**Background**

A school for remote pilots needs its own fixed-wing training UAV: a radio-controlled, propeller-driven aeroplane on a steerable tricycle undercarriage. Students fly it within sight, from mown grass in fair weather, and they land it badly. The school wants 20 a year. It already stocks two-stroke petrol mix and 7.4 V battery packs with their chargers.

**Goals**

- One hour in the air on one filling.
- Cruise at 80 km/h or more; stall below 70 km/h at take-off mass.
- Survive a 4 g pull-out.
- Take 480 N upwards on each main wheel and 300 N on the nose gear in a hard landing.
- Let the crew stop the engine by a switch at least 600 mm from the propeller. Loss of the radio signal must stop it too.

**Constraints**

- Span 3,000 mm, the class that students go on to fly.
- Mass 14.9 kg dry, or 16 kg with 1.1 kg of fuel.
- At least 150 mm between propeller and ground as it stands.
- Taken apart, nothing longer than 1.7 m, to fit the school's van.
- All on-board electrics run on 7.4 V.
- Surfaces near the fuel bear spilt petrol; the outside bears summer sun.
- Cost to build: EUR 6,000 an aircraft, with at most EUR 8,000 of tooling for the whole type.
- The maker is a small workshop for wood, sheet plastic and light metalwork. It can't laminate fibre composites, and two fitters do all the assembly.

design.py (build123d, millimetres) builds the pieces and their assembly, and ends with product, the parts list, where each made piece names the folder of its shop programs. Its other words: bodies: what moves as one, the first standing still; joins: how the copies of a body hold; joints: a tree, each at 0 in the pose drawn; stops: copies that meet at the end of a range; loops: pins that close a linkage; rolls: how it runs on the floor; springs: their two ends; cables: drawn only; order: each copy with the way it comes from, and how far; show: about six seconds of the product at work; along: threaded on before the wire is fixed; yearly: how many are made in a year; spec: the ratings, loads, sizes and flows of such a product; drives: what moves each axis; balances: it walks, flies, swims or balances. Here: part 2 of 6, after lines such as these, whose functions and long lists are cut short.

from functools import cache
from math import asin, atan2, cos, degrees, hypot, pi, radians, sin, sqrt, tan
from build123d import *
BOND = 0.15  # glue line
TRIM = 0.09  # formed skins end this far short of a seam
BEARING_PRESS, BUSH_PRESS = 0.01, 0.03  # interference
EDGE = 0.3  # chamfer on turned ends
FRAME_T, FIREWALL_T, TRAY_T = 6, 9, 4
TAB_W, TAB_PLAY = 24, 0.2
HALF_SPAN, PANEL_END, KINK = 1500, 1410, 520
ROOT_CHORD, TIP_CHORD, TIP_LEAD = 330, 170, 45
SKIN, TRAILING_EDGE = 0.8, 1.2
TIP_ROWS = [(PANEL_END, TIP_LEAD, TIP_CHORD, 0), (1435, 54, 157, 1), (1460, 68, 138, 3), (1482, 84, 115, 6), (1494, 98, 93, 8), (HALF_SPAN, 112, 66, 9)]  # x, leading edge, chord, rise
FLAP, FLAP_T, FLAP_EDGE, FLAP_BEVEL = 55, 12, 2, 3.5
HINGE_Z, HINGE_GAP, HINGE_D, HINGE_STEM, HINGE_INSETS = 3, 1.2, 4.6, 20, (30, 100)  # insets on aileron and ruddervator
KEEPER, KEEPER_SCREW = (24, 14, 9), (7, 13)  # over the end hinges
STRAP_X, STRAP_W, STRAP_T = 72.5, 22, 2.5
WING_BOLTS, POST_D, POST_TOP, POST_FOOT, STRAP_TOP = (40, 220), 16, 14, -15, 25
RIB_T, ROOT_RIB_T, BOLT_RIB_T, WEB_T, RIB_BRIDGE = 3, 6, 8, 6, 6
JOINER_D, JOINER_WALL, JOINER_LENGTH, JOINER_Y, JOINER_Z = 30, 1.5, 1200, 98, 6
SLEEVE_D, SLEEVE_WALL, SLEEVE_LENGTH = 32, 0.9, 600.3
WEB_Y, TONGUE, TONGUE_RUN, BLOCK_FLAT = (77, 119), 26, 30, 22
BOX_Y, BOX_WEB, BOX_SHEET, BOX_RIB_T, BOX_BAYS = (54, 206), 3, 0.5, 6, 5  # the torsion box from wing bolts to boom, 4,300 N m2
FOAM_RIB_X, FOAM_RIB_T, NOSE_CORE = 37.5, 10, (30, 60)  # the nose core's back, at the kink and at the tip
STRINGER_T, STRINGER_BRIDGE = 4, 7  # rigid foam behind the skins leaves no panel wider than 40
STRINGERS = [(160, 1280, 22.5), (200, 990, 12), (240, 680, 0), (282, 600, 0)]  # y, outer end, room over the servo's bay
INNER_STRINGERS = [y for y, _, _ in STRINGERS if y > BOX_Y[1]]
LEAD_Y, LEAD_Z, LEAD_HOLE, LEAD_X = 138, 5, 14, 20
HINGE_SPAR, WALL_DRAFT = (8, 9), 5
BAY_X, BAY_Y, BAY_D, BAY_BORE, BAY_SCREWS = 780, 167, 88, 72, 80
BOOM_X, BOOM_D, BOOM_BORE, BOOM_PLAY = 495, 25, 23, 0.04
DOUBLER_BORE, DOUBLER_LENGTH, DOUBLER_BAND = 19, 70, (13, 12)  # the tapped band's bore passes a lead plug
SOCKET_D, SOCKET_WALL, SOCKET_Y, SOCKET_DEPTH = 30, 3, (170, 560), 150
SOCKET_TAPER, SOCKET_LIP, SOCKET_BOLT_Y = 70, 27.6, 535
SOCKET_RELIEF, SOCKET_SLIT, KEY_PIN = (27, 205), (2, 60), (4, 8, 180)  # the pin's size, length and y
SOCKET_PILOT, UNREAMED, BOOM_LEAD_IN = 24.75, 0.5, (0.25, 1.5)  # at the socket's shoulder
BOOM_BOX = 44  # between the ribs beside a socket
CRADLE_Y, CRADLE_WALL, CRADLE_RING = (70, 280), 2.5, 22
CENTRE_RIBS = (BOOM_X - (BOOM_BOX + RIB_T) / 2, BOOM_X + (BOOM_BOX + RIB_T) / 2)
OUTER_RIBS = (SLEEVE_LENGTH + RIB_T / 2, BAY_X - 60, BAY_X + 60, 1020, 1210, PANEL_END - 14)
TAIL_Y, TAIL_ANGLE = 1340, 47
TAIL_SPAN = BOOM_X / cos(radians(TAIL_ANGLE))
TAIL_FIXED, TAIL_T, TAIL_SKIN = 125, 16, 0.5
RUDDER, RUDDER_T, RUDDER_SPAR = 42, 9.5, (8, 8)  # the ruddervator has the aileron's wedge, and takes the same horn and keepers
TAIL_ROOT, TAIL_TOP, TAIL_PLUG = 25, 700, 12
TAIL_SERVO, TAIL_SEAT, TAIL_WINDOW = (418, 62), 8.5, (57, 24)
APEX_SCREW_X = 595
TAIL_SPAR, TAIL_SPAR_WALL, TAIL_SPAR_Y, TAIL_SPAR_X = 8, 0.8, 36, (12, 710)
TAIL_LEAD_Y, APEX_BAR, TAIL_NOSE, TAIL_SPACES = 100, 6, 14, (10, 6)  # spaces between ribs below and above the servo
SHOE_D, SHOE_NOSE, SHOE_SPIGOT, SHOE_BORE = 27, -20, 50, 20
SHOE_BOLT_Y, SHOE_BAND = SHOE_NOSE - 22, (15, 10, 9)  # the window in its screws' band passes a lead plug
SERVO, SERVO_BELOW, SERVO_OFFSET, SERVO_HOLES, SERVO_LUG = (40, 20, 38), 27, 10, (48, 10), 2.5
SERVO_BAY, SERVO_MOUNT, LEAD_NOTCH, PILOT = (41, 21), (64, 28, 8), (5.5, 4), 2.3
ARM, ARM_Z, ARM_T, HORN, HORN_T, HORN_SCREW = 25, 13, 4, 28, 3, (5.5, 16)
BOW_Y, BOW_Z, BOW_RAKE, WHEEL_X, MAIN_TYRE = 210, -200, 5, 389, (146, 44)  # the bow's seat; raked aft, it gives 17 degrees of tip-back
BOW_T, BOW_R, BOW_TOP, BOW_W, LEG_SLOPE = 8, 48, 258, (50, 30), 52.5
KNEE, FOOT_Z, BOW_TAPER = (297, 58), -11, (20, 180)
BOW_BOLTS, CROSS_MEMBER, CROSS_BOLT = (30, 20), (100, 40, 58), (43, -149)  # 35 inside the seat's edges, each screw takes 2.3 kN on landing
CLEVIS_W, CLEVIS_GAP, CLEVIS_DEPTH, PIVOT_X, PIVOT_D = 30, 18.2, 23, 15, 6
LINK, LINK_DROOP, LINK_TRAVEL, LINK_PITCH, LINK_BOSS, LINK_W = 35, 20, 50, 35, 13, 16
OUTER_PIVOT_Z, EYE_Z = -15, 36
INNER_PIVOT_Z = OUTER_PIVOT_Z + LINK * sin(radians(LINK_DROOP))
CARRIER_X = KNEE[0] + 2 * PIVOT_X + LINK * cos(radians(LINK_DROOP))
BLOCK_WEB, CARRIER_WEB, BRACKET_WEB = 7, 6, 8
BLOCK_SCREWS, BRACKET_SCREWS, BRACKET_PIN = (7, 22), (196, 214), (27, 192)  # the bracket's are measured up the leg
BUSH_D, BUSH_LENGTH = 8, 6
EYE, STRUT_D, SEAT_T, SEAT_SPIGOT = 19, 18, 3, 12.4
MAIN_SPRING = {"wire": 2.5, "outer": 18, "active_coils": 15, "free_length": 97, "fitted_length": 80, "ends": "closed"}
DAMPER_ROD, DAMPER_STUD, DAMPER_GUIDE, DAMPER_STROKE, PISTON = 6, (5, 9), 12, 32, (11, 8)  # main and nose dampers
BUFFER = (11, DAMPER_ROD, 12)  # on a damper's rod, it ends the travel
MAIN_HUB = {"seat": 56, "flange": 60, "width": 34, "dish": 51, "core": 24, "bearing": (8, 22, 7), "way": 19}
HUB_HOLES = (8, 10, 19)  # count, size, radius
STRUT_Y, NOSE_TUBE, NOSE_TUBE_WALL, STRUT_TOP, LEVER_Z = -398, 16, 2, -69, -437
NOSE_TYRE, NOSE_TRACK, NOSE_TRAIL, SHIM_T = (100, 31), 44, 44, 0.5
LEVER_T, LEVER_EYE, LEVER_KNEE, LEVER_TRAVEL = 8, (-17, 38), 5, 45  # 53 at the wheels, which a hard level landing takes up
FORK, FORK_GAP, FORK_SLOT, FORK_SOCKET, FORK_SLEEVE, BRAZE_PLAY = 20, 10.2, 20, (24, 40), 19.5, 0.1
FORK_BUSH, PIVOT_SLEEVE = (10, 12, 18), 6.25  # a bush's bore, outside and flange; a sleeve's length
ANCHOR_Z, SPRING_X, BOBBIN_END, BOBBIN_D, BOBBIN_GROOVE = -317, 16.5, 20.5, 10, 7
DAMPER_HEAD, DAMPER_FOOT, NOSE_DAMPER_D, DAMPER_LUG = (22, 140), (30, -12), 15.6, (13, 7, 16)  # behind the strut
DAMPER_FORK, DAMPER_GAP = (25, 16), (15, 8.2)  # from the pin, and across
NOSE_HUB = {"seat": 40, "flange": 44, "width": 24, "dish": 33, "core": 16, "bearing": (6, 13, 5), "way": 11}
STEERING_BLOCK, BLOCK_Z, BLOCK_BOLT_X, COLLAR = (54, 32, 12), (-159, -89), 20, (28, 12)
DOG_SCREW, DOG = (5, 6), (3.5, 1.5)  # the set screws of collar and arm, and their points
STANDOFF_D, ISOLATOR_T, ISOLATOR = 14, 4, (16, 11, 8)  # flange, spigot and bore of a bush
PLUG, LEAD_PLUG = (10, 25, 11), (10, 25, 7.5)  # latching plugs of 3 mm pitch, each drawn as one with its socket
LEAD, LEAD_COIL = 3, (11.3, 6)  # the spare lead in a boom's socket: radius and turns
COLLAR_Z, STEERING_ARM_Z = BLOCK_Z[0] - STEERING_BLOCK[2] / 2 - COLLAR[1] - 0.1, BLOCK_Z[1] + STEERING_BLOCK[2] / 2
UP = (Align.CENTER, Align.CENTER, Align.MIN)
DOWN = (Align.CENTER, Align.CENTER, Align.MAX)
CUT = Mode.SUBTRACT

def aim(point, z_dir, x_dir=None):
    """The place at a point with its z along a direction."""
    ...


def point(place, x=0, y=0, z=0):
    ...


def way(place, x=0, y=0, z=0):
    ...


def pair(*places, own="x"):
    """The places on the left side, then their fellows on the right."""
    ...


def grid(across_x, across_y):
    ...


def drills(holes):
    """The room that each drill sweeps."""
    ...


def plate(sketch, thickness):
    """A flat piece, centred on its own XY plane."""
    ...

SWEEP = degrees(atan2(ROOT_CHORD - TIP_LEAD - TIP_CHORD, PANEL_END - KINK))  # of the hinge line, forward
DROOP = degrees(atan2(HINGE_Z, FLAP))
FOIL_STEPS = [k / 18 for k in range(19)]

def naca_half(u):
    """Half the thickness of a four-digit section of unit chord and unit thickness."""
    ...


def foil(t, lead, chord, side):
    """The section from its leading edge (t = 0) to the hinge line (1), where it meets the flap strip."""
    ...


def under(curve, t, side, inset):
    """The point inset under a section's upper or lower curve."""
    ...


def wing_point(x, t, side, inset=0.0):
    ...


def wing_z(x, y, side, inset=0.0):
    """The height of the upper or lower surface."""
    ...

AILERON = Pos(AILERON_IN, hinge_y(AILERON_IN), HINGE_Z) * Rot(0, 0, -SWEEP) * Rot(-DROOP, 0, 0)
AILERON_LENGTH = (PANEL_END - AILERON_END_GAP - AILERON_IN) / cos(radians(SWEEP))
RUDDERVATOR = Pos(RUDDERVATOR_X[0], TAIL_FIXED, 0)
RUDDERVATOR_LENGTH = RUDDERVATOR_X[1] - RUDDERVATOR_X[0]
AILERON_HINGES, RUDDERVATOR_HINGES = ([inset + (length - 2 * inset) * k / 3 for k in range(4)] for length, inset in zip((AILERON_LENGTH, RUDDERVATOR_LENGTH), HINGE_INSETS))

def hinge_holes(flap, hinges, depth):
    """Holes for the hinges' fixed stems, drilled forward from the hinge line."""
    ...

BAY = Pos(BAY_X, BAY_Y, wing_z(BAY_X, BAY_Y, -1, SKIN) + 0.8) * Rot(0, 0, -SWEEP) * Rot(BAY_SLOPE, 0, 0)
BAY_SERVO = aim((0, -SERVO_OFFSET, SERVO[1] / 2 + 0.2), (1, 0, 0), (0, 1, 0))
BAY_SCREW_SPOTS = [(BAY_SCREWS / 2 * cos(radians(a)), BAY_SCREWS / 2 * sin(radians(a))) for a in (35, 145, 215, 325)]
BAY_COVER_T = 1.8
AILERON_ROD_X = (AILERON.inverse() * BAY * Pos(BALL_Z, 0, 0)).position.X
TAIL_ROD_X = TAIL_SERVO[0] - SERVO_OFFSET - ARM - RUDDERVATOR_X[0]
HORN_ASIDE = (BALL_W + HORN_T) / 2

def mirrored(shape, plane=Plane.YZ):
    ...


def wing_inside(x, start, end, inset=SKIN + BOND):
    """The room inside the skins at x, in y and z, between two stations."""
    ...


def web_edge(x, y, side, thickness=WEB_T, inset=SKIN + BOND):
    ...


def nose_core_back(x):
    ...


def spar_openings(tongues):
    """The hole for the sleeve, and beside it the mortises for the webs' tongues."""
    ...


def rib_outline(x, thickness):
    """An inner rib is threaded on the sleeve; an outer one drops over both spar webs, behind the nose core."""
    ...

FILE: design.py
def make_bolt_rib():
    """The rib under a root strap, with a post for each wing bolt; it takes the torsion box's torque."""
    outline = rib_outline(STRAP_X, BOLT_RIB_T)
    with BuildPart() as rib:
        extrude(outline, BOLT_RIB_T / 2, both=True)
        with BuildSketch(Plane.XZ.offset(-POST_TOP)):
            with Locations(*((y, 0) for y in WING_BOLTS)):
                Circle(POST_D / 2)
        extrude(amount=POST_TOP - POST_FOOT)
        for y in WING_BOLTS:
            with Locations(aim((y, POST_TOP, 0), (0, 1, 0))):
                Cylinder(POST_D / 2 + 0.5, 20, align=UP, mode=CUT)
                Cylinder(6.6 / 2, 80, mode=CUT)
    return rib.part


BOOM_BAY = (CENTRE_RIBS[0] - RIB_T / 2, CENTRE_RIBS[1] + RIB_T / 2)
BOX_X = (STRAP_X + BOLT_RIB_T / 2 + BOND, BOOM_BAY[0] - BOND)
BOX_LENGTH, BOX_INSET = BOX_X[1] - BOX_X[0], SKIN + BOX_SHEET + 2 * BOND
BOX_RIBS = [BOX_X[0] + BOX_RIB_T / 2 + (BOX_LENGTH - BOX_RIB_T) * k / BOX_BAYS for k in range(BOX_BAYS + 1)]


def web_outline(y, start, end, thickness):
    """The corners of an upright web that reaches both skins: out along the lower one, and back along the upper."""
    stations = [start + (end - start) * k / 8 for k in range(9)]
    return [(x, web_edge(x, y, side, thickness)) for side in (-1, 1) for x in stations[::-side]]


def make_spar_web(y):
    """Spruce with the grain along the span. The two webs carry the outer wing, and hand it over to the joiner through sleeve block and cradle."""
    low, high = ([(x, JOINER_Z + side * TONGUE / 2) for x in (BOOM_BAY[0], BOOM_BAY[1] + 1)] for side in (-1, 1))
    with BuildSketch() as face:
        Polygon(*low, *web_outline(y, BOOM_BAY[1] + TONGUE_RUN, OUTER_RIBS[-1] + RIB_T / 2, WEB_T), *reversed(high), align=None)
        with Locations(*((x, web_edge(x, y, 1) - RIB_BRIDGE) for x in OUTER_RIBS)):
            Rectangle(RIB_T + TAB_PLAY, 20, align=(Align.CENTER, Align.MIN), mode=CUT)
    return plate(face.sketch, WEB_T)


def make_stringer(number):
    """A foam web that ties the two skins together behind the spar."""
    y, reach, room = STRINGERS[number - 1]
    with BuildSketch() as face:
        Polygon(*web_outline(y, BOOM_BAY[1] + BOND, reach, STRINGER_T), align=None)
        for x in (x for x in OUTER_RIBS if x < reach):
            with Locations((x, web_edge(x, y, 1, STRINGER_T) - STRINGER_BRIDGE)):
                Rectangle(RIB_T + TAB_PLAY, 60, align=(Align.CENTER, Align.MAX), mode=CUT)
        if room:
            roof = [(x, min(web_edge(x, y, 1, STRINGER_T) - STRINGER_BRIDGE + 1, wing_z(x, y, -1) + room + 1)) for x in OUTER_RIBS[1:3]]
            Polygon(*((x, -30) for x, _ in roof), *reversed(roof), align=None, mode=CUT)
    return plate(face.sketch, STRINGER_T)


def inner_web(y, thickness, inset):
    """An upright strip from the bolt rib to the boom's bay."""
    low, high = (web_edge(0, y, side, thickness, inset) for side in (-1, 1))
    with BuildSketch() as face:
        with Locations((BOX_X[0], low)):
            Rectangle(BOX_LENGTH, high - low, align=(Align.MIN, Align.MIN))
    return plate(face.sketch, thickness)


def make_inner_stringer(number):
    return inner_web(INNER_STRINGERS[number - 1], STRINGER_T, SKIN + BOND)


def make_box_web(number):
    """Plywood with its grain at 45 degrees. The two webs and two carbon sheets close a box, which carries the boom's moment to the wing bolts."""
    return inner_web(BOX_Y[number - 1], BOX_WEB, BOX_INSET)


def make_box_sheet(side):
    """Drawn as it lies, bent to the skin."""
    front, rear = BOX_Y[0] - BOX_WEB / 2, BOX_Y[1] + BOX_WEB / 2
    outside, inside = wing_inside(0, front, rear), wing_inside(0, front - 1, rear + 1, BOX_INSET - BOND)
    with BuildSketch() as section:
        add(outside)
        add(inside, mode=CUT)
        Rectangle(2 * ROOT_CHORD, ROOT_CHORD, align=(Align.CENTER, Align.MIN if side > 0 else Align.MAX), mode=Mode.INTERSECT)
    return plate(section.sketch, BOX_LENGTH)


def make_box_rib():
    """In plywood at the box's ends, where it is bonded face to face with the next rib, and in foam between them."""
    inside, seat = wing_inside(0, BOX_Y[0] + BOX_WEB / 2 + BOND, BOX_Y[1] - BOX_WEB / 2 - BOND, BOX_INSET), spar_openings(False)
    with BuildSketch() as face:
        add(inside)
        add(seat, mode=CUT)
        with Locations((LEAD_Y, LEAD_Z)):
            Circle(LEAD_HOLE / 2, mode=CUT)
    return plate(face.sketch, BOX_RIB_T)


def nose_strip(section, back, length):
    """A solid leading edge along x, with y = 0 on its flat back."""
    with BuildPart() as strip:
        extrude(Pos(0, -back, 0) * (Plane.YZ * section), length, dir=(1, 0, 0))
    return strip.part


def make_inner_nose_core():
    """Both skins lap on it along the inner wing's leading edge."""
    return nose_strip(wing_inside(0, 0, NOSE_CORE[0]), NOSE_CORE[0], BOX_LENGTH)


NOSE_CORE_AT = Pos(BOOM_BAY[1] + 0.5, NOSE_CORE[0], 0) * Rot(0, 0, degrees(atan2(NOSE_CORE[1] - NOSE_CORE[0], PANEL_END - KINK)))
NOSE_CORE_LENGTH = round(OUTER_RIBS[-1] - BOOM_BAY[1]) - 4


def make_left_nose_core():
    """Both skins lap on it along the outer wing's leading edge; y = 0 on its flat back."""
    sections = [NOSE_CORE_AT.inverse() * (Plane.YZ.offset(x) * wing_inside(x, 0, nose_core_back(x) + 1)) for x in (KINK, OUTER_RIBS[-1])]
    with BuildPart() as core:
        loft(sections, ruled=True)
        Box(NOSE_CORE_LENGTH, 100, 100, align=(Align.MIN, Align.MAX, Align.CENTER), mode=Mode.INTERSECT)
    return core.part


def make_right_nose_core():
    return mirrored(make_left_nose_core())


BLOCK_LENGTH = SLEEVE_LENGTH - BOOM_BAY[1] - 2 * BOND


def make_sleeve_block():
    """It bonds the sleeve's outer end to both spar webs."""
    width = WEB_Y[1] - WEB_Y[0] - WEB_T - BOND
    with BuildPart() as block:
        with BuildSketch():
            Circle(width / 2 - 0.1)
            Rectangle(width, BLOCK_FLAT)
            Circle(SLEEVE_D / 2 + 0.1, mode=CUT)
        extrude(amount=BLOCK_LENGTH / 2, both=True)
    return block.part


def make_front_spar_web():
    return make_spar_web(WEB_Y[0])


def make_rear_spar_web():
    return make_spar_web(WEB_Y[1])


def tube(d, wall, length, holes=()):
    with BuildPart() as stock:
        Cylinder(d / 2, length, align=UP)
        Cylinder(d / 2 - wall, length, align=UP, mode=CUT)
        if holes:
            add(drills(holes), mode=CUT)
    return stock.part


def cross_hole(z, outside, d):
    """A hole along x through a piece that stands on its z axis."""
    return aim((outside / 2, 0, z), (1, 0, 0)), d, outside + 2


def make_wing_joiner():
    return tube(JOINER_D, JOINER_WALL, JOINER_LENGTH)


def make_joiner_sleeve():
    return tube(SLEEVE_D, SLEEVE_WALL, SLEEVE_LENGTH)


def make_boom_cradle():
    """One closed box from the socket to the sleeve, bonded to both, carries the boom's moment; laid out like a rib."""
    stop, rear_web = SOCKET_Y[0] - CRADLE_WALL, WEB_Y[1] + WEB_T / 2
    inside, openings = wing_inside(BOOM_X, *CRADLE_Y), spar_openings(True)
    hollow = wing_inside(BOOM_X, rear_web + CRADLE_WALL, stop, SKIN + BOND + CRADLE_WALL)
    aft = aim((stop, 0, 0), (1, 0, 0))
    with BuildPart() as cradle:
        extrude(inside, BOOM_BOX / 2 - 0.05, both=True)
        with Locations(aft):
            Cylinder(SOCKET_D / 2 + CRADLE_WALL, CRADLE_RING, align=UP)
            Cylinder(BOOM_BORE / 2, CRADLE_RING, align=UP, mode=CUT)
        with Locations(aft * Pos(0, 0, CRADLE_WALL)):
            Cylinder(SOCKET_D / 2 + 0.1, ROOT_CHORD, align=UP, mode=CUT)
        extrude(hollow, BOOM_BOX / 2 - CRADLE_WALL, both=True, mode=CUT)
        with Locations((stop + CRADLE_RING, 0)):
            Box(ROOT_CHORD, 100, 22, align=(Align.MIN, Align.CENTER, Align.CENTER), mode=CUT)
        with Locations(aim((KEY_PIN[2], 0, 0), (0, 1, 0))):
            Cylinder(KEY_PIN[0] / 2 + 0.05, 40, align=UP, mode=CUT)
        with BuildSketch():
            add(openings)
            with Locations((LEAD_Y, LEAD_Z)):
                Circle(LEAD_HOLE / 2)
            for y, height in ((205, 16), (232, 11)):  # lightening
                with Locations((y, LEAD_Z - 0.5)):
                    SlotOverall(21, height)
        extrude(amount=BOOM_BOX, both=True, mode=CUT)
    return cradle.part


def hinge_spar_section(sizes, seam):
    """Bevelled to the skins' drafted walls, which meet at a height."""
    y, z = (size / 2 for size in sizes)
    return [(-y, z), (-y, -z), *((round(y - abs(high - seam) * tan(radians(WALL_DRAFT)), 2), high) for high in (-z, seam, z))]


def hinge_spar(sizes, length, seam, holes):
    """A spruce strip ahead of the skins' rear wall, which takes the hinges; origin in its middle."""
    with BuildPart() as spar:
        with BuildSketch(Plane.YZ):
            Polygon(*hinge_spar_section(sizes, seam), align=None)
        extrude(amount=length / 2, both=True)
        add(drills(holes), mode=CUT)
    return spar.part


AILERON_SPAR = AILERON * Rot(DROOP, 0, 0) * Pos(AILERON_LENGTH / 2, -HINGE_GAP - SKIN - BOND - HINGE_SPAR[0] / 2, 0)
AILERON_SPAR_LENGTH = round(AILERON_LENGTH) - 20
AILERON_SPAR_HOLES = hinge_holes(AILERON_SPAR.inverse() * AILERON, AILERON_HINGES, HINGE_STEM)
TAIL_HINGE_SPAR_Y = TAIL_FIXED - HINGE_GAP - TAIL_SKIN - BOND - RUDDER_SPAR[0] / 2
RUDDERVATOR_SPAR = Pos((TAIL_ROOT + TAIL_TOP) / 2, TAIL_HINGE_SPAR_Y, 0)
RUDDERVATOR_SPAR_LENGTH = TAIL_TOP - TAIL_ROOT - 2 * TAIL_PLUG - 2
RUDDERVATOR_SPAR_HOLES = hinge_holes(RUDDERVATOR_SPAR.inverse() * RUDDERVATOR, RUDDERVATOR_HINGES, HINGE_STEM)


def make_aileron_spar():
    return hinge_spar(HINGE_SPAR, AILERON_SPAR_LENGTH, -HINGE_Z, AILERON_SPAR_HOLES)


def make_ruddervator_spar():
    return hinge_spar(RUDDER_SPAR, RUDDERVATOR_SPAR_LENGTH, 0, RUDDERVATOR_SPAR_HOLES)


def flap_section(width, thickness):
    return [(0, 0), (FLAP_BEVEL, -thickness / 2), (width, -FLAP_EDGE / 2), (width, FLAP_EDGE / 2), (FLAP_BEVEL, thickness / 2)]


AILERON_SECTION, RUDDERVATOR_SECTION = flap_section(FLAP, FLAP_T), flap_section(RUDDER, RUDDER_T)
RUDDER_DROP = (FLAP_T - RUDDER_T) / 2  # of horn and keepers on the thinner strip


def flap_face(y):
    return FLAP_T / 2 - (FLAP_T - FLAP_EDGE) / 2 * (y - FLAP_BEVEL) / (FLAP - FLAP_BEVEL)


def flap_holes(hinges, horn_x, thickness):
    stems = [(aim((x, 0, 0), (0, -1, 0)), HINGE_D + 0.1, HINGE_STEM + 1) for x in hinges]
    keepers = [(Pos(x + s * KEEPER_SCREW[0], KEEPER_SCREW[1], thickness / 2), 2, thickness / 2 + 2.5) for x in hinges[::3] for s in (1, -1)]
    return [*stems, *keepers, *((Pos(horn_x + s * HORN_SCREW[0], HORN_SCREW[1], thickness / 2), 1.5, thickness) for s in (1, -1))]


AILERON_HOLES = flap_holes(AILERON_HINGES, AILERON_ROD_X - HORN_ASIDE, FLAP_T)
RUDDERVATOR_HOLES = flap_holes(RUDDERVATOR_HINGES, TAIL_ROD_X + HORN_ASIDE, RUDDER_T)


def flap(section, length, mitre, holes):
    with BuildPart() as strip:
        with BuildSketch(Plane.YZ.offset(-20)):
            Polygon(*section, align=None)
        extrude(amount=length + 40)
        for x, keep in ((0, Keep.TOP), (length, Keep.BOTTOM)):
            split(bisect_by=Plane((x, 0, 0), z_dir=(1, tan(radians(mitre)), 0)), keep=keep)
        add(drills(holes), mode=CUT)
    return strip.part


def make_aileron():
    return flap(AILERON_SECTION, AILERON_LENGTH, SWEEP, AILERON_HOLES)


def make_ruddervator():
    return flap(RUDDERVATOR_SECTION, RUDDERVATOR_LENGTH, 0, RUDDERVATOR_HOLES)


HORN_SEAT = 7.5


def make_control_horn():
    """It stands on the flap's face, with its eye square over the hinge line."""
    front, rear = 8, 32
    with BuildPart() as horn:
        with BuildSketch(Plane.YZ):
            Polygon((front, flap_face(front)), (rear, flap_face(rear)), (rear, HORN_SEAT), (front, HORN_SEAT), align=None)
        extrude(amount=HORN_SCREW[0] + 4, both=True)
        with BuildSketch(Plane.YZ):
            Polygon((front, HORN_SEAT), (rear - 2, HORN_SEAT), (3, HORN + 4), (-4.5, HORN - 2), align=None)
            with Locations((0, HORN)):
                Circle(5)
                Circle(3.2 / 2, mode=CUT)
        extrude(amount=HORN_T / 2, both=True)
        with Locations(*((s * HORN_SCREW[0], HORN_SCREW[1]) for s in (1, -1))):
            Cylinder(2.5 / 2, 20, mode=CUT)
    return horn.part


def make_hinge_keeper():
    """Its two screws keep the wood from splitting at an end hinge."""
    front, rear = (KEEPER_SCREW[1] + s * KEEPER[1] / 2 for s in (-1, 1))
    with BuildPart() as keeper:
        with BuildSketch(Plane.YZ):
            Polygon((front, flap_face(front)), (rear, flap_face(rear)), (rear - 2, KEEPER[2]), (front + 2, KEEPER[2]), align=None)
        extrude(amount=KEEPER[0] / 2, both=True)
        with Locations(*((s * KEEPER_SCREW[0], KEEPER_SCREW[1]) for s in (1, -1))):
            Cylinder(3.2 / 2, 30, mode=CUT)
    return keeper.part


def tip_section(x, lead, chord, rise=0.0, inset=0.0):
    """The panel's last section scaled down; with an inset, the room in its front part."""
    share, steps = chord / TIP_CHORD, FOIL_STEPS[:17] if inset else FOIL_STEPS
    curves = [[under(lambda t: foil(t, 0, TIP_CHORD, side) * share, t, side, inset) for t in steps] for side in (1, -1)]
    upper, lower = ([Vector(x, lead + p.X, rise + p.Y) for p in curve] for curve in curves)
    edge = [] if inset else [Vector(x, lead + chord, rise + s * TRAILING_EDGE) for s in (1, -1)]
    corners = [upper[-1], *edge, lower[-1]]
    nose = Edge.make_spline(lower[::-1] + upper[1:], parameters=list(range(2 * len(steps) - 1)))
    return Wire([nose, *(Edge.make_line(a, b) for a, b in zip(corners, corners[1:]))])


def make_left_wing_tip():
    plug_x, wall = PANEL_END - 10, 1.2
    plug = [tip_section(x, TIP_LEAD, TIP_CHORD, 0, SKIN + BOND) for x in (plug_x, PANEL_END)]
    throat = [tip_section(x, TIP_LEAD, TIP_CHORD, 0, SKIN + BOND + wall) for x in (plug_x - 1, PANEL_END + 3)]
    room = [tip_section(PANEL_END + 2, TIP_LEAD + 1, TIP_CHORD - 1, 0, wall + 0.3), *(tip_section(*row, wall + 0.3) for row in TIP_ROWS[1:4])]
    with BuildPart() as tip:
        add(Solid.make_loft([tip_section(*row) for row in TIP_ROWS]))
        add(Solid.make_loft(plug))
        add(Solid.make_loft(room, ruled=True), mode=CUT)
        add(Solid.make_loft(throat) & Solid.make_box(30, 78, 40, Plane((plug_x - 5, TIP_LEAD + 6, -20))), mode=CUT)
    return tip.part


def make_right_wing_tip():
    return mirrored(make_left_wing_tip())


def make_root_strap():
    """It lies over the wing's top and bears on the posts under it."""
    end = ROOT_CHORD - 8
    with BuildPart() as strap:
        with BuildSketch(Plane.YZ):
            with BuildLine():
                ends = []
                for inset in (-0.3, -0.3 - STRAP_T):
                    curve = [wing_point(0, t, 1, inset) for t in FOIL_STEPS[1:]]
                    Spline(*curve)
                    ends.append((curve[0], Line(curve[-1], (end, wing_z(0, end, 1, inset))) @ 1))
                Line(ends[0][0], ends[1][0])
                Line(ends[0][1], ends[1][1])
            make_face()
        extrude(amount=STRAP_W / 2, both=True)
        with Locations(*((0, y, POST_TOP) for y in WING_BOLTS)):
            Cylinder(POST_D / 2, STRAP_TOP - POST_TOP, align=UP)
            Cylinder(6.6 / 2, 40, mode=CUT)
    return strap.part


def make_left_servo_frame():
    """Bonded inside the lower skin round the aileron servo's bay"""
    half, front, rear = 56, BAY_Y - BAY_D / 2 - 1, BAY_Y + BAY_D / 2 + 5
    stations = [front + (rear - front) * k / 4 for k in range(5)]
    with BuildPart() as frame:
        for x in (BAY_X - half, BAY_X + half):
            with BuildSketch(Plane.YZ.offset(x)):
                with BuildLine():
                    sole = Spline(*((y, wing_z(x, y, -1, SKIN + BOND)) for y in stations))
                    Polyline(sole @ 1, sole @ 1 + (0, 3.2), sole @ 0 + (0, 3.6), sole @ 0)
                make_face()
        loft()
        with Locations(BAY):
            with Locations(*BAY_SCREW_SPOTS):
                Cylinder(3.6, 9, align=UP)
                Cylinder(PILOT / 2, 20, mode=CUT)
            Cylinder(BAY_D / 2, 5, align=DOWN, mode=CUT)
            Cylinder(BAY_BORE / 2, 30, mode=CUT)
    return frame.part


def make_right_servo_frame():
    return mirrored(make_left_servo_frame())


def make_left_servo_cover():
    """It closes the bay and carries the servo on its side"""
    with BuildPart() as cover:
        with BuildSketch():
            Circle(BAY_D / 2 - 0.5)
            with Locations(*BAY_SCREW_SPOTS):
                Circle(3.2 / 2, mode=CUT)
            with Locations((ARM_Z + 5, -SERVO_OFFSET)):
                RectangleRounded(12, 24, 2, mode=CUT)  # for the arm
        extrude(amount=-BAY_COVER_T)
        with Locations(*((-4, s * (SERVO_BAY[0] / 2 + 4.5)) for s in (1, -1))):
            Box(8, 9, SERVO[1], align=UP)
        with Locations(*(BAY_SERVO * Pos(SERVO_OFFSET + x, y) for x, y in grid(*SERVO_HOLES))):
            Cylinder(PILOT / 2, 20, mode=CUT)
    return cover.part


def make_right_servo_cover():
    return mirrored(make_left_servo_cover())


# ---------------------------------------------------------------- booms and tail

SOCKET_LENGTH = SOCKET_Y[1] - SOCKET_Y[0]
BOOM_Y = (SOCKET_Y[1] - SOCKET_DEPTH, TAIL_Y + SHOE_NOSE)
KEY_HOLES = [(Rot(0, 0, s * TAIL_ANGLE) * aim((SOCKET_D / 2, 0, KEY_PIN[2] - SOCKET_Y[0]), (1, 0, 0)), KEY_PIN[0] + 0.1, 5) for s in (1, -1)]  # one for each wing
SOCKET_HOLES = [cross_hole(SOCKET_BOLT_Y - SOCKET_Y[0], SOCKET_D, 4.3), *KEY_HOLES]
BOOM_HOLES = [cross_hole(y - BOOM_Y[0], BOOM_D, d) for y, d in ((SOCKET_BOLT_Y, 4.3), (TAIL_Y + SHOE_BOLT_Y, 3.2))]
DOUBLER_D, DOUBLER_HOLES = BOOM_BORE - BOND, [cross_hole(DOUBLER_LENGTH / 2, BOOM_BORE, 4)]


def turned(profile, holes=()):
    """A piece revolved about z from (diameter, z) corners."""
    with BuildPart() as piece:
        with BuildSketch(Plane.XZ):
            Polygon(*((d / 2, z) for d, z in profile), align=None)
        revolve(axis=Axis.Z)
        if holes:
            add(drills(holes), mode=CUT)
    return piece.part


def broken(profile, also=(), edge=EDGE):
    """The profile with the corners of its end faces, and any others named, chamfered."""
    ends, corners = (min(z for _, z in profile), max(z for _, z in profile)), []
    for before, (d, z), after in zip(profile[-1:] + profile, profile, profile[1:] + profile[:1]):
        if d and (z in ends or (d, z) in also):
            for far_d, far_z in (before, after):
                share = edge / hypot((far_d - d) / 2, far_z - z)
                corners.append((round(d + (far_d - d) * share, 4), round(z + (far_z - z) * share, 4)))
        else:
            corners.append((d, z))
    return corners


def socket_profile():
    """Reamed for the boom down to a shoulder, which is its stop, and drilled out for lightness from the other end."""
    (relief, relieved), stock, stop, end = SOCKET_RELIEF, SOCKET_D - 2 * SOCKET_WALL, SOCKET_LENGTH - SOCKET_DEPTH, SOCKET_LENGTH
    inside = [(BOOM_D + 2 * EDGE, end), (BOOM_D, end - EDGE), (BOOM_D, stop + UNREAMED), (SOCKET_PILOT, stop + UNREAMED), (SOCKET_PILOT, stop), (stock, stop), (stock, relieved), (relief, relieved), (relief, 0)]
    return [(SOCKET_D, 0), (SOCKET_D, end - SOCKET_TAPER), (SOCKET_LIP, end), *inside]


def socket_slit():
    with BuildSketch() as slit:
        with Locations((SOCKET_LENGTH, 0)):
            SlotOverall(2 * SOCKET_SLIT[1], SOCKET_SLIT[0])
    return slit.sketch


def make_boom_socket():
    """Its mouth is slit, and a short screw from each side draws that half down on the boom."""
    body, slit = turned(socket_profile(), SOCKET_HOLES), socket_slit()
    with BuildPart() as socket:
        add(body)
        extrude(Plane.ZX * slit, SOCKET_D, both=True, mode=CUT)
    return socket.part


def make_boom():
    """Its front end has a lead-in."""
    outside, length, (less, run) = BOOM_D - BOOM_PLAY, BOOM_Y[1] - BOOM_Y[0], BOOM_LEAD_IN
    return turned([(BOOM_BORE, 0), (outside - 2 * less, 0), (outside, run), (outside, length), (BOOM_BORE, length)], BOOM_HOLES)


DOUBLER_DEPTH = (DOUBLER_LENGTH - DOUBLER_BAND[1]) / 2 - (DOUBLER_BORE - DOUBLER_BAND[0]) / 2 / tan(radians(59))  # to the drill's cone


def doubler_profile():
    half = [(DOUBLER_BAND[0], (DOUBLER_LENGTH - DOUBLER_BAND[1]) / 2), (DOUBLER_BORE, DOUBLER_DEPTH), (DOUBLER_BORE, 0), (DOUBLER_D, 0)]
    return broken([*half, *((d, DOUBLER_LENGTH - z) for d, z in reversed(half))])


def make_boom_doubler():
    """Bonded into the boom across the socket's mouth, it bears the clamp and takes its two screws, which leave the lead's way clear"""
    return turned(doubler_profile(), DOUBLER_HOLES)


def tail_curve(t):
    chord, run = TAIL_FIXED + RUDDER, 1 - cos(pi * t / 2)
    blend = RUDDER_T / 2 - TAIL_T * naca_half(TAIL_FIXED / chord)
    return Vector((TAIL_FIXED - HINGE_GAP) * run, TAIL_T * naca_half(TAIL_FIXED * run / chord) + blend * run**3)


def tail_section(inset=0.0, half=False, first=0):
    """The fixed part of a tail panel, in y and z."""
    upper = [under(tail_curve, t, 1, inset) for t in FOIL_STEPS[first:]]
    foot = Vector(TAIL_FIXED - HINGE_GAP - inset, 0)
    upper[-1] = Vector(foot.X - upper[-1].Y * tan(radians(WALL_DRAFT)), upper[-1].Y)
    curves = [Edge.make_spline([(p.X, side * p.Y) for p in upper], parameters=FOIL_STEPS[first:]) for side in ((1,) if half else (1, -1))]
    with BuildSketch() as section:
        with BuildLine():
            for curve in curves:
                add(curve)
                Line(curve @ 1, foot)
            if half:
                Line(foot, upper[0])
            elif first:
                Line(*(curve @ 0 for curve in curves))
        make_face()
    return section.sketch


@cache
def tail_body(start, end, inset=0.0, half=False):
    section = tail_section(inset, half)
    with BuildPart() as body:
        extrude(Plane.YZ.offset(start) * section, end - start, dir=(1, 0, 0))
    return body.part


def tail_window():
    with BuildSketch() as window:
        with Locations(TAIL_SERVO):
            RectangleRounded(TAIL_WINDOW[0] + 1, TAIL_WINDOW[1] + 1, 3.5)
    return window.sketch


TAIL_SKIN_HOLES = [(Pos(APEX_SCREW_X, TAIL_SPAR_Y, TAIL_T / 2 + 1), 7, 4), *hinge_holes(RUDDERVATOR, RUDDERVATOR_HINGES, 5)]


def make_tail_skin():
    outside, room = tail_body(TAIL_ROOT + TRIM, TAIL_TOP - TRIM, 0, True), tail_body(TAIL_ROOT - 1, TAIL_TOP + 1, TAIL_SKIN, True)
    window = tail_window()
    with BuildPart() as skin:
        add(outside)
        add(room, mode=CUT)
        split(bisect_by=Plane.XY.offset(TRIM))
        extrude(window, TAIL_T, mode=CUT)
        add(drills(TAIL_SKIN_HOLES), mode=CUT)
    return skin.part


def make_mirrored_tail_skin():
    return mirrored(make_tail_skin(), Plane.XY)


TAIL_SPAR_HOLES = [(Pos(APEX_SCREW_X, 0, TAIL_SPAR / 2), 3.4, TAIL_SPAR + 2)]


def make_tail_spar():
    with BuildPart() as spar:
        with BuildSketch(Plane.YZ.offset(TAIL_SPAR_X[0])):
            Rectangle(TAIL_SPAR, TAIL_SPAR)
            Rectangle(TAIL_SPAR - 2 * TAIL_SPAR_WALL, TAIL_SPAR - 2 * TAIL_SPAR_WALL, mode=CUT)
        extrude(amount=TAIL_SPAR_X[1] - TAIL_SPAR_X[0])
        add(drills(TAIL_SPAR_HOLES), mode=CUT)
    return spar.part


MOUNT_X = [TAIL_SERVO[0] + s * (TAIL_WINDOW[0] / 2 + 3) for s in (-1, 1)]
TAIL_BAYS = [(TAIL_ROOT + TAIL_PLUG, MOUNT_X[0]), (MOUNT_X[1], TAIL_TOP - TAIL_PLUG)]  # each is halved by a plywood rib, and has foam ribs between
TAIL_RIBS = [(start + end) / 2 for start, end in TAIL_BAYS]
TAIL_FOAM_RIBS = [start + (end - start) * k / spaces for (start, end), spaces in zip(TAIL_BAYS, TAIL_SPACES) for k in range(1, spaces) if 2 * k != spaces]
TAIL_BOX = (TAIL_NOSE + BOND, TAIL_HINGE_SPAR_Y - RUDDER_SPAR[0] / 2 - 0.05)  # from the nose core to the hinge spar


def tail_inside(start, end):
    """The room inside the skins, between two stations."""
    section = tail_section(TAIL_SKIN + BOND)
    with BuildSketch() as room:
        add(section)
        with Locations(((start + end) / 2, 0)):
            Rectangle(end - start, 2 * TAIL_T, mode=Mode.INTERSECT)
    return room.sketch


def tail_rib_outline():
    """It is threaded on the spar and bears on the hinge spar; the lead, with its plugs on, is laid into its notch before the skin closes it."""
    inside = tail_inside(*TAIL_BOX)
    with BuildSketch() as outline:
        add(inside)
        with Locations((TAIL_SPAR_Y, 0)):
            Rectangle(TAIL_SPAR + TAB_PLAY, TAIL_SPAR + TAB_PLAY, mode=CUT)
        with Locations((TAIL_LEAD_Y, TAIL_T / 2)):
            SlotCenterToCenter(TAIL_T, LEAD + 1, rotation=90, mode=CUT)
    return outline.sketch


def make_tail_rib():
    return plate(tail_rib_outline(), RIB_T)


def make_tail_nose_core():
    """Both skins lap on it along the leading edge"""
    return nose_strip(tail_inside(0, TAIL_NOSE), TAIL_NOSE, TAIL_BAYS[1][1] - TAIL_BAYS[0][0] - 2 * BOND)


def make_tail_servo_mount():
    """It stands through both skins, on two ribs of its own that reach both spars. The servo's plug lies in the room behind it and comes out through the bay."""
    (x, y), bay_end = TAIL_SERVO, TAIL_SERVO[0] + SERVO_BAY[0] / 2
    block, rib = tail_inside(y - TAIL_WINDOW[1] / 2 - 3, y + TAIL_WINDOW[1] / 2 + 3), tail_rib_outline()
    with BuildPart() as mount:
        extrude(Plane.YZ.offset(MOUNT_X[0]) * block, MOUNT_X[1] - MOUNT_X[0], dir=(1, 0, 0))
        for start in (MOUNT_X[0], MOUNT_X[1] - RIB_T):
            extrude(Plane.YZ.offset(start) * rib, RIB_T, dir=(1, 0, 0))
        with BuildSketch():
            with Locations((x, y)):
                RectangleRounded(*TAIL_WINDOW, 3)
        extrude(amount=TAIL_SEAT, both=True)
        with Locations((x, y)):
            Box(*SERVO_BAY, 30, mode=CUT)
            with GridLocations(*SERVO_HOLES, 2, 2):
                Cylinder(PILOT / 2, 30, mode=CUT)
            Box(SERVO_BAY[0], SERVO_BAY[1], LEAD_PLUG[2] + 1, align=(Align.CENTER, Align.MIN, Align.CENTER), mode=CUT)
        with Locations((bay_end, y - LEAD / 2 - 0.5, 0)):  # the lead's way in from the case's end
            Box(2 * LEAD + 2, LEAD + 1, 30, align=(Align.CENTER, Align.MIN, Align.CENTER), mode=CUT)
            Box(2 * LEAD + 2, SERVO_BAY[1], LEAD + 2, align=(Align.CENTER, Align.MIN, Align.CENTER), mode=CUT)
    return mount.part


def plug_hollows():
    """The rooms ahead of and behind the spar in the plugs at a panel's ends."""
    inside = tail_section(TAIL_SKIN + BOND + 1.2, first=3)
    with BuildSketch() as hollows:
        add(inside)
        with Locations((TAIL_SPAR_Y, 0)):
            Rectangle(TAIL_SPAR + 4, 2 * TAIL_T, mode=CUT)
    return hollows.sketch

def make_boom_shoe():
    spigot, start, end = BOOM_BORE - 2 * BOND, SHOE_NOSE - SHOE_SPIGOT, TAIL_FIXED + RUDDER
    outside = [(spigot - 2, start), (spigot, start + 1), (spigot, SHOE_NOSE), (BOOM_D, SHOE_NOSE), (SHOE_D, 0), (SHOE_D, end - 16), (SHOE_D - 5, end - 5), (12, end)]
    inside = [(0, end - 1.2), (11.4, end - 1.2), (SHOE_D - 7.2, end - 5.6), (SHOE_D - 2.4, end - 16), (SHOE_D - 2.4, 100), (SHOE_D - 3.6, 0), (SHOE_BORE, SHOE_NOSE + 5), (SHOE_BORE, start)]
    stub, plug = tail_body(4, TAIL_ROOT), tail_body(TAIL_ROOT, TAIL_ROOT + TAIL_PLUG, TAIL_SKIN + BOND)
    hollows = plug_hollows()
    with BuildPart() as shoe:
        add([stub, plug])
        with BuildSketch():
            Polygon((0, start), *((-d / 2, y) for d, y in outside), (0, end), align=None)
        revolve(axis=Axis.Y)
        with BuildSketch():
            Polygon(*((-d / 2, y) for d, y in inside), (0, start), align=None)
        revolve(axis=Axis.Y, mode=CUT)
        with BuildSketch(Plane.YZ.offset(TAIL_SPAR_X[0] - 2)):
            with Locations((TAIL_SPAR_Y, 0)):
                Rectangle(TAIL_SPAR + TAB_PLAY, TAIL_SPAR + TAB_PLAY)
            add(hollows)
        extrude(amount=40, mode=CUT)
        with Locations((0, SHOE_BOLT_Y)):
            Cylinder(SHOE_BORE / 2 + 0.5, SHOE_BAND[1], rotation=(90, 0, 0))
            Box(*SHOE_BAND, mode=CUT)
            Cylinder(PILOT / 2, 40, mode=CUT)
    return shoe.part


def make_left_apex_rib():
    """It closes the top of a panel on the aircraft's middle plane."""
    cap, plug = tail_body(TAIL_TOP, TAIL_SPAN + TAIL_T), tail_body(TAIL_TOP - TAIL_PLUG, TAIL_TOP, TAIL_SKIN + BOND)
    middle = Plane((TAIL_SPAN - 0.1, 0, 0), z_dir=(cos(radians(TAIL_ANGLE)), 0, sin(radians(TAIL_ANGLE))))
    hollows = plug_hollows()
    with BuildPart() as room:
        extrude(Plane.YZ.offset(TAIL_TOP - TAIL_PLUG) * hollows, 60, dir=(1, 0, 0))
        split(bisect_by=middle.offset(-1.5), keep=Keep.BOTTOM)
    with BuildPart() as rib:
        add([cap, plug])
        split(bisect_by=middle, keep=Keep.BOTTOM)
        with BuildSketch(Plane.YZ.offset(TAIL_TOP - TAIL_PLUG)):
            with Locations((TAIL_SPAR_Y, 0)):
                Rectangle(TAIL_SPAR + TAB_PLAY, TAIL_SPAR + TAB_PLAY)
        extrude(amount=60, mode=CUT)
        add(room.part, mode=CUT)
    return rib.part


def make_right_apex_rib():
    return mirrored(make_left_apex_rib(), Plane.XY)


APEX_ARMS = [Rot(0, 0, angle) for angle in (-TAIL_ANGLE, TAIL_ANGLE - 180)]
APEX_HOLES = [(arm * aim((TAIL_SPAN - APEX_SCREW_X, APEX_BAR / 2, 0), (0, 1, 0)), 3, APEX_BAR + 2) for arm in APEX_ARMS]


def apex_outline():
    length, half, c, s = TAIL_SPAN - APEX_SCREW_X + 10, APEX_BAR / 2, cos(radians(TAIL_ANGLE)), sin(radians(TAIL_ANGLE))
    low, high = ((length * c + k * half * s, -length * s + k * half * c) for k in (-1, 1))
    with BuildSketch() as outline:
        Polygon((0, -half / c), low, high, (0, half / c), (-high[0], high[1]), (-low[0], low[1]), align=None)
    return outline.sketch


def make_apex_joiner():
    outline = apex_outline()
    with BuildPart() as joiner:
        extrude(outline, APEX_BAR / 2, both=True)
        add(drills(APEX_HOLES), mode=CUT)
    return joiner.part


# ---------------------------------------------------------------- main gear

# The leg's upper face from its knee: x square off it, z up along it
LEG = Pos(KNEE[0], 0, KNEE[1]) * Rot(0, LEG_SLOPE - 90, 0)
LEG_LENGTH = (BOW_TOP - KNEE[1]) / sin(radians(LEG_SLOPE))
SHOULDER_X = KNEE[0] - LEG_LENGTH * cos(radians(LEG_SLOPE))
BOW_HOLES = [
    *((Pos(x, y, BOW_TOP), 6.6, BOW_T + 2) for x, y in grid(*BOW_BOLTS)),
    *((place, 5.5, BOW_T + 2) for place in pair(*(aim((KNEE[0], 0, z), (1, 0, 0)) for z in BLOCK_SCREWS), *(LEG * aim((0, 0, z), (1, 0, 0)) for z in BRACKET_SCREWS))),
]


def make_main_gear_bow():
    upper, lower = (BOW_T * tan(radians(angle / 2)) for angle in (LEG_SLOPE, 90 - LEG_SLOPE))
    outside = [(KNEE[0], FOOT_Z), KNEE, (SHOULDER_X, BOW_TOP)]
    inside = [(KNEE[0] - BOW_T, FOOT_Z), (KNEE[0] - BOW_T, KNEE[1] - lower), (SHOULDER_X - upper, BOW_TOP - BOW_T)]
    wide, narrow = (w / 2 for w in BOW_W)
    with BuildPart() as bow:
        with BuildSketch(Plane.XZ):
            with BuildLine():
                for line, radius in ((outside, BOW_R + BOW_T), (inside, BOW_R)):
                    FilletPolyline(*line, *((-x, z) for x, z in reversed(line)), radius=radius)
                for s in (1, -1):
                    Line((s * KNEE[0], FOOT_Z), (s * (KNEE[0] - BOW_T), FOOT_Z))
            make_face()
        extrude(amount=wide, both=True)
        for leg in pair(LEG * aim((0, 0, 0), (1, 0, 0), (0, 1, 0))):
            up = 1 if way(leg, y=1).Z > 0 else -1
            with BuildSketch(Plane(leg)):
                for s in (1, -1):
                    Polygon(*((s * w, up * along) for w, along in ((wide, BOW_TAPER[1]), (narrow, BOW_TAPER[0]), (narrow, -90), (wide + 5, -90), (wide + 5, BOW_TAPER[1]))), align=None)
            extrude(amount=70, both=True, mode=CUT)
        add(drills(BOW_HOLES), mode=CUT)
    return bow.part


BOW_SEAT = Rot(BOW_RAKE, 0, 0)
CROSS_POCKET, CROSS_WINDOW, CROSS_FLOOR, CROSS_THREAD, CROSS_FOOT = (72, 31), 14, 16, 16, -2
CROSS_SIDE_HOLES = [(aim((x, y, CROSS_BOLT[1] - BOW_Z), (0, y, 0)), 6, CROSS_THREAD + 3) for x, y in grid(2 * CROSS_BOLT[0], CROSS_MEMBER[1])]
CROSS_SEAT_HOLES = [(BOW_SEAT * aim((x, y, 0), (0, 0, -1)), 6, CROSS_FLOOR + 5) for x, y in grid(*BOW_BOLTS)]


def cross_member_outline():
    with BuildSketch() as outline:
        RectangleRounded(*CROSS_MEMBER[:2], 3)
        with GridLocations(CROSS_POCKET[0] - CROSS_WINDOW, 0, 2, 1):
            RectangleRounded(CROSS_WINDOW, CROSS_POCKET[1], 6.5, mode=CUT)
    return outline.sketch


def cross_member_pocket():
    with BuildSketch() as pocket:
        RectangleRounded(*CROSS_POCKET, 6.5)
    return pocket.sketch


def make_gear_cross_member():
    """Screwed and bonded between two frames, it reaches through the belly and takes the bow on a raked seat; the bow's screws enter the bridge in its middle"""
    outline, pocket = cross_member_outline(), cross_member_pocket()
    with BuildPart() as member:
        extrude(outline, CROSS_MEMBER[2], both=True)
        extrude(Plane.XY.offset(CROSS_FLOOR) * pocket, CROSS_MEMBER[2], mode=CUT)
        split(bisect_by=Plane(BOW_SEAT))
        add(drills(CROSS_SEAT_HOLES), mode=CUT)
        for place, d, depth in CROSS_SIDE_HOLES:
            add(drills([(place, d, CROSS_THREAD), (place, d - 1, depth)]), mode=CUT)
    return member.part


REAMED = PIVOT_D + 0.03
CLEVISES = {  # outline with its base on x = 0, web, pivots, holes through the web
    "Leg block": (
        [(0, FOOT_Z), (CLEVIS_DEPTH, FOOT_Z), (CLEVIS_DEPTH, 40), (0, 40)],
        BLOCK_WEB,
        [(PIVOT_X, INNER_PIVOT_Z), (PIVOT_X, INNER_PIVOT_Z + LINK_PITCH)],
        [(z, 5) for z in BLOCK_SCREWS],
    ),
    "Wheel carrier": (
        [(0, -23), (CLEVIS_DEPTH, -23), (CLEVIS_DEPTH, 44), (8, 44), (0, 28)],
        CARRIER_WEB,
        [(PIVOT_X, OUTER_PIVOT_Z), (PIVOT_X, OUTER_PIVOT_Z + LINK_PITCH), (PIVOT_X, EYE_Z)],
        [(0, 8.03)],
    ),
    "Strut bracket": (
        [(0, 188), (28, 180), (39, 194), (2, 223), (0, 223)],
        BRACKET_WEB,
        [BRACKET_PIN],
        [(z, 5) for z in BRACKET_SCREWS],
    ),
}


def clevis_outline(name):
    with BuildSketch() as outline:
        Polygon(*CLEVISES[name][0], align=None)
        fillet(outline.vertices().filter_by(lambda v: v.X > 5), 3)
    return outline.sketch


def clevis_web_holes(name):
    _, web, _, holes = CLEVISES[name]
    return [(aim((0, y, 0), (-1, 0, 0)), d, web + 3) for y, d in holes]


def clevis(name):
    """A channel whose two cheeks carry pivots along z."""
    _, web, pivots, _ = CLEVISES[name]
    outline = clevis_outline(name)
    with BuildPart() as channel:
        extrude(outline, CLEVIS_W / 2, both=True)
        with Locations((web, 0)):
            Box(50, 600, CLEVIS_GAP, align=(Align.MIN, Align.CENTER, Align.CENTER), mode=CUT)
        with Locations(*pivots):
            Cylinder(REAMED / 2, CLEVIS_W, mode=CUT)
        add(drills(clevis_web_holes(name)), mode=CUT)
    return channel.part


def make_leg_block():
    return clevis("Leg block")


def make_wheel_carrier():
    return clevis("Wheel carrier")


def make_strut_bracket():
    return clevis("Strut bracket")


def link_outline():
    with BuildSketch() as outline:
        with Locations((LINK / 2, 0)):
            SlotCenterToCenter(LINK, LINK_BOSS)
    return outline.sketch


def make_gear_link():
    outline = link_outline()
    with BuildPart() as link:
        extrude(outline, LINK_W / 2, both=True)
        with Locations((0, 0), (LINK, 0)):
            Cylinder(BUSH_D / 2, LINK_W, mode=CUT)
    return link.part


EYE_W, EYE_THREAD = CLEVIS_GAP - 0.2, 12
EYE_HOLES = [(aim((EYE, 0, 0), (1, 0, 0)), 5, EYE)]


def eye_outline(length=EYE):
    with BuildSketch() as outline:
        Circle(LINK_BOSS / 2)
        Rectangle(length, LINK_BOSS, align=(Align.MIN, Align.CENTER))
    return outline.sketch


def make_strut_eye():
    outline = eye_outline()
    with BuildPart() as eye:
        extrude(outline, EYE_W / 2, both=True)
        Cylinder((PIVOT_D + 0.1) / 2, EYE_W, mode=CUT)
        add(drills([(place, 5, EYE_THREAD) for place, _, _ in EYE_HOLES] + [(place, 4.2, depth) for place, _, depth in EYE_HOLES]), mode=CUT)
    return eye.part


def outer_pivot(lift):
    """The lower outer pivot, with the links turned up by an angle."""
    angle = radians(lift - LINK_DROOP)
    return Vector(KNEE[0] + PIVOT_X + LINK * cos(angle), 0, INNER_PIVOT_Z + LINK * sin(angle))


STRUT_HEAD = point(LEG, BRACKET_PIN[0], 0, BRACKET_PIN[1])
STRUT_FOOT, STRUT_BUMP = (outer_pivot(lift) + (0, 0, EYE_Z - OUTER_PIVOT_Z) for lift in (0, LINK_TRAVEL))
STRUT_LENGTH = (STRUT_HEAD - STRUT_FOOT).length
STROKE = STRUT_LENGTH - (STRUT_HEAD - STRUT_BUMP).length

# Along the strut from its lower pin
SPRING_FOOT = EYE + SEAT_T
SPRING_HEAD = SPRING_FOOT + MAIN_SPRING["fitted_length"]
BODY_Z = SPRING_HEAD + SEAT_T
BODY_LENGTH = STRUT_LENGTH - EYE - BODY_Z
SEAT_LENGTH = round(SEAT_T + (MAIN_SPRING["fitted_length"] - BUFFER[2] - STROKE) / 2, 1)


def spring_seat_profile():
    bore = DAMPER_ROD + 0.2
    return broken([(bore, 0), (STRUT_D, 0), (STRUT_D, SEAT_T), (SEAT_SPIGOT, SEAT_T), (SEAT_SPIGOT, SEAT_LENGTH), (bore, SEAT_LENGTH)])


def make_spring_seat():
    """One at each end of the spring; at full travel their spigots meet on the buffer."""
    return turned(spring_seat_profile())


def make_main_spring():
    return tube(MAIN_SPRING["outer"], MAIN_SPRING["wire"], MAIN_SPRING["fitted_length"])


HUB_FLANGE_T = 2.5


def hub_profile(sizes):
    """A dished hub with a bearing seat at each side of a shoulder, and a flange inboard."""
    half, core, seat, wide = sizes["width"] / 2, sizes["core"] / 2, sizes["bearing"][1] - BEARING_PRESS, sizes["bearing"][2]
    inside = [(sizes["dish"], half), (sizes["dish"], core), (seat, core), (seat, core - wide), (sizes["way"], core - wide)]
    outside = [(sizes["flange"], -half), (sizes["flange"], HUB_FLANGE_T - half), (sizes["seat"], HUB_FLANGE_T - half), (sizes["seat"], half)]
    return broken([*outside, *inside, *((d, -z) for d, z in reversed(inside))], [(seat, core), (seat, -core)])


MAIN_HUB_HOLES = [(Rot(0, 0, 360 * k / HUB_HOLES[0]) * Pos(HUB_HOLES[2], 0, MAIN_HUB["core"] / 2), HUB_HOLES[1], MAIN_HUB["core"] + 4) for k in range(HUB_HOLES[0])]


def make_main_hub():
    return turned(hub_profile(MAIN_HUB), MAIN_HUB_HOLES)


def make_nose_hub():
    return turned(hub_profile(NOSE_HUB))


MAIN_STAND_OFF = round(WHEEL_X - MAIN_HUB["core"] / 2 - CARRIER_X, 1)
NOSE_STAND_OFF = (NOSE_TRACK - NOSE_HUB["core"] - LEVER_T) / 2
SPACERS = {  # outside, bore, length
    "Main axle spacer": (12, 8.1, MAIN_STAND_OFF),
    "Main bearing spacer": (12, 8.1, MAIN_HUB["core"] - 2 * MAIN_HUB["bearing"][2]),
    "Main nut spacer": (12, 8.1, 14),
    "Isolator sleeve": (ISOLATOR[2], 5.1, FIREWALL_T + 2 * ISOLATOR_T),
    "Nose axle spacer": (8, 6.1, NOSE_STAND_OFF),
    "Nose bearing spacer": (8, 6.1, NOSE_HUB["core"] - 2 * NOSE_HUB["bearing"][2]),
    "Pivot sleeve": (FORK_BUSH[0] - 0.02, 6.1, PIVOT_SLEEVE),
}


def ring(outside, bore, length):
    return tube(outside, (outside - bore) / 2, length)


def sleeve_profile(outside, bore, length):
    return broken([(bore, 0), (outside, 0), (outside, length), (bore, length)], edge=min(EDGE, (outside - bore) / 10))


def make_spacer(name):
    return turned(sleeve_profile(*SPACERS[name]))


# ---------------------------------------------------------------- nose gear

NOSE_TUBE_LENGTH = STRUT_TOP - LEVER_Z - FORK_SOCKET[0]
NOSE_STRUT_HOLES = [cross_hole(ANCHOR_Z - LEVER_Z, NOSE_TUBE, 5.3)]
# The set screws' points enter these: they clock the arm to the axle, and set the leg's height
NOSE_STRUT_HOLES += [(aim(Vector(side) * NOSE_TUBE / 2 + (0, 0, z + COLLAR[1] / 2 - LEVER_Z), side), DOG[0] + 0.1, NOSE_TUBE / 4) for z, side in ((COLLAR_Z, (1, 0, 0)), (STEERING_ARM_Z, (0, 1, 0)))]


def make_nose_strut():
    """z = 0 on the lever's pivot."""
    with BuildPart() as strut:
        with Locations((0, 0, FORK_SOCKET[0])):
            Cylinder(NOSE_TUBE / 2, NOSE_TUBE_LENGTH, align=UP)
            Cylinder(NOSE_TUBE / 2 - NOSE_TUBE_WALL, NOSE_TUBE_LENGTH, align=UP, mode=CUT)
        add(drills(NOSE_STRUT_HOLES), mode=CUT)
    return strut.part


FORK_DEPTH, FORK_DRAIN = FORK_SOCKET[1] - FORK_SOCKET[0], 6


def fork_outline():
    with BuildSketch() as outline:
        Circle(FORK / 2)
        Rectangle(FORK, FORK_SOCKET[1], align=(Align.CENTER, Align.MIN))
    return outline.sketch


def fork_slot():
    with BuildSketch() as slot:
        RectangleRounded(2 * FORK_SLOT, FORK_GAP, 4.2)
    return slot.sketch


def make_nose_fork():
    """Silver-brazed on the strut; a flanged bush in each cheek takes the lever's side load. z runs along the pivot, and y up."""
    outline, slot = fork_outline(), fork_slot()
    with BuildPart() as fork:
        extrude(outline, FORK / 2, both=True)
        extrude(Plane.YZ * slot, FORK, both=True, mode=CUT)
        Cylinder(FORK_BUSH[1] / 2, FORK, mode=CUT)
        with Locations(aim((0, FORK_SOCKET[0], 0), (0, 1, 0))):
            Box(2 * FORK, 2 * FORK, FORK, align=UP, mode=CUT)
            Cylinder(FORK_SLEEVE / 2, FORK_DEPTH, align=UP)
            Cylinder((NOSE_TUBE + BRAZE_PLAY) / 2, FORK_DEPTH, align=UP, mode=CUT)
            Cylinder(FORK_DRAIN / 2, FORK, mode=CUT)
    return fork.part


DAMPER_LUG_HOLES = [(aim((LEVER_T / 2, DAMPER_HEAD[0], 0), (1, 0, 0)), PIVOT_D + 0.1, LEVER_T + 3)]


def damper_lug_outline():
    saddle, past, _ = DAMPER_LUG
    edge = [(saddle / 2, 0), (saddle / 2, NOSE_TUBE / 2), (LEVER_T / 2, NOSE_TUBE / 2 + 4), (LEVER_T / 2, DAMPER_HEAD[0] + past)]
    with BuildSketch() as outline:
        Polygon(*edge, *((-x, y) for x, y in reversed(edge)), align=None)
        fillet(outline.vertices().group_by(Axis.Y)[2], 7)
        Circle((NOSE_TUBE + BRAZE_PLAY) / 2, mode=CUT)
    return outline.sketch


def make_damper_lug():
    """Its saddle is silver-brazed to the back of the strut"""
    outline = damper_lug_outline()
    with BuildPart() as lug:
        extrude(outline, DAMPER_LUG[2] / 2, both=True)
        add(drills(DAMPER_LUG_HOLES), mode=CUT)
    return lug.part


DAMPER_FORK_HOLES = [(aim((DAMPER_FORK[0], 0, 0), (1, 0, 0)), DAMPER_STUD[0], DAMPER_FORK[0] - DAMPER_GAP[0] + 4)]


def make_damper_fork():
    """One is screwed on each end of the nose damper"""
    outline = eye_outline(DAMPER_FORK[0])
    with BuildPart() as fork:
        extrude(outline, DAMPER_FORK[1] / 2, both=True)
        Box(2 * DAMPER_GAP[0], 2 * LINK_BOSS, DAMPER_GAP[1], mode=CUT)
        Cylinder(REAMED / 2, DAMPER_FORK[1], mode=CUT)
        add(drills(DAMPER_FORK_HOLES), mode=CUT)
    return fork.part
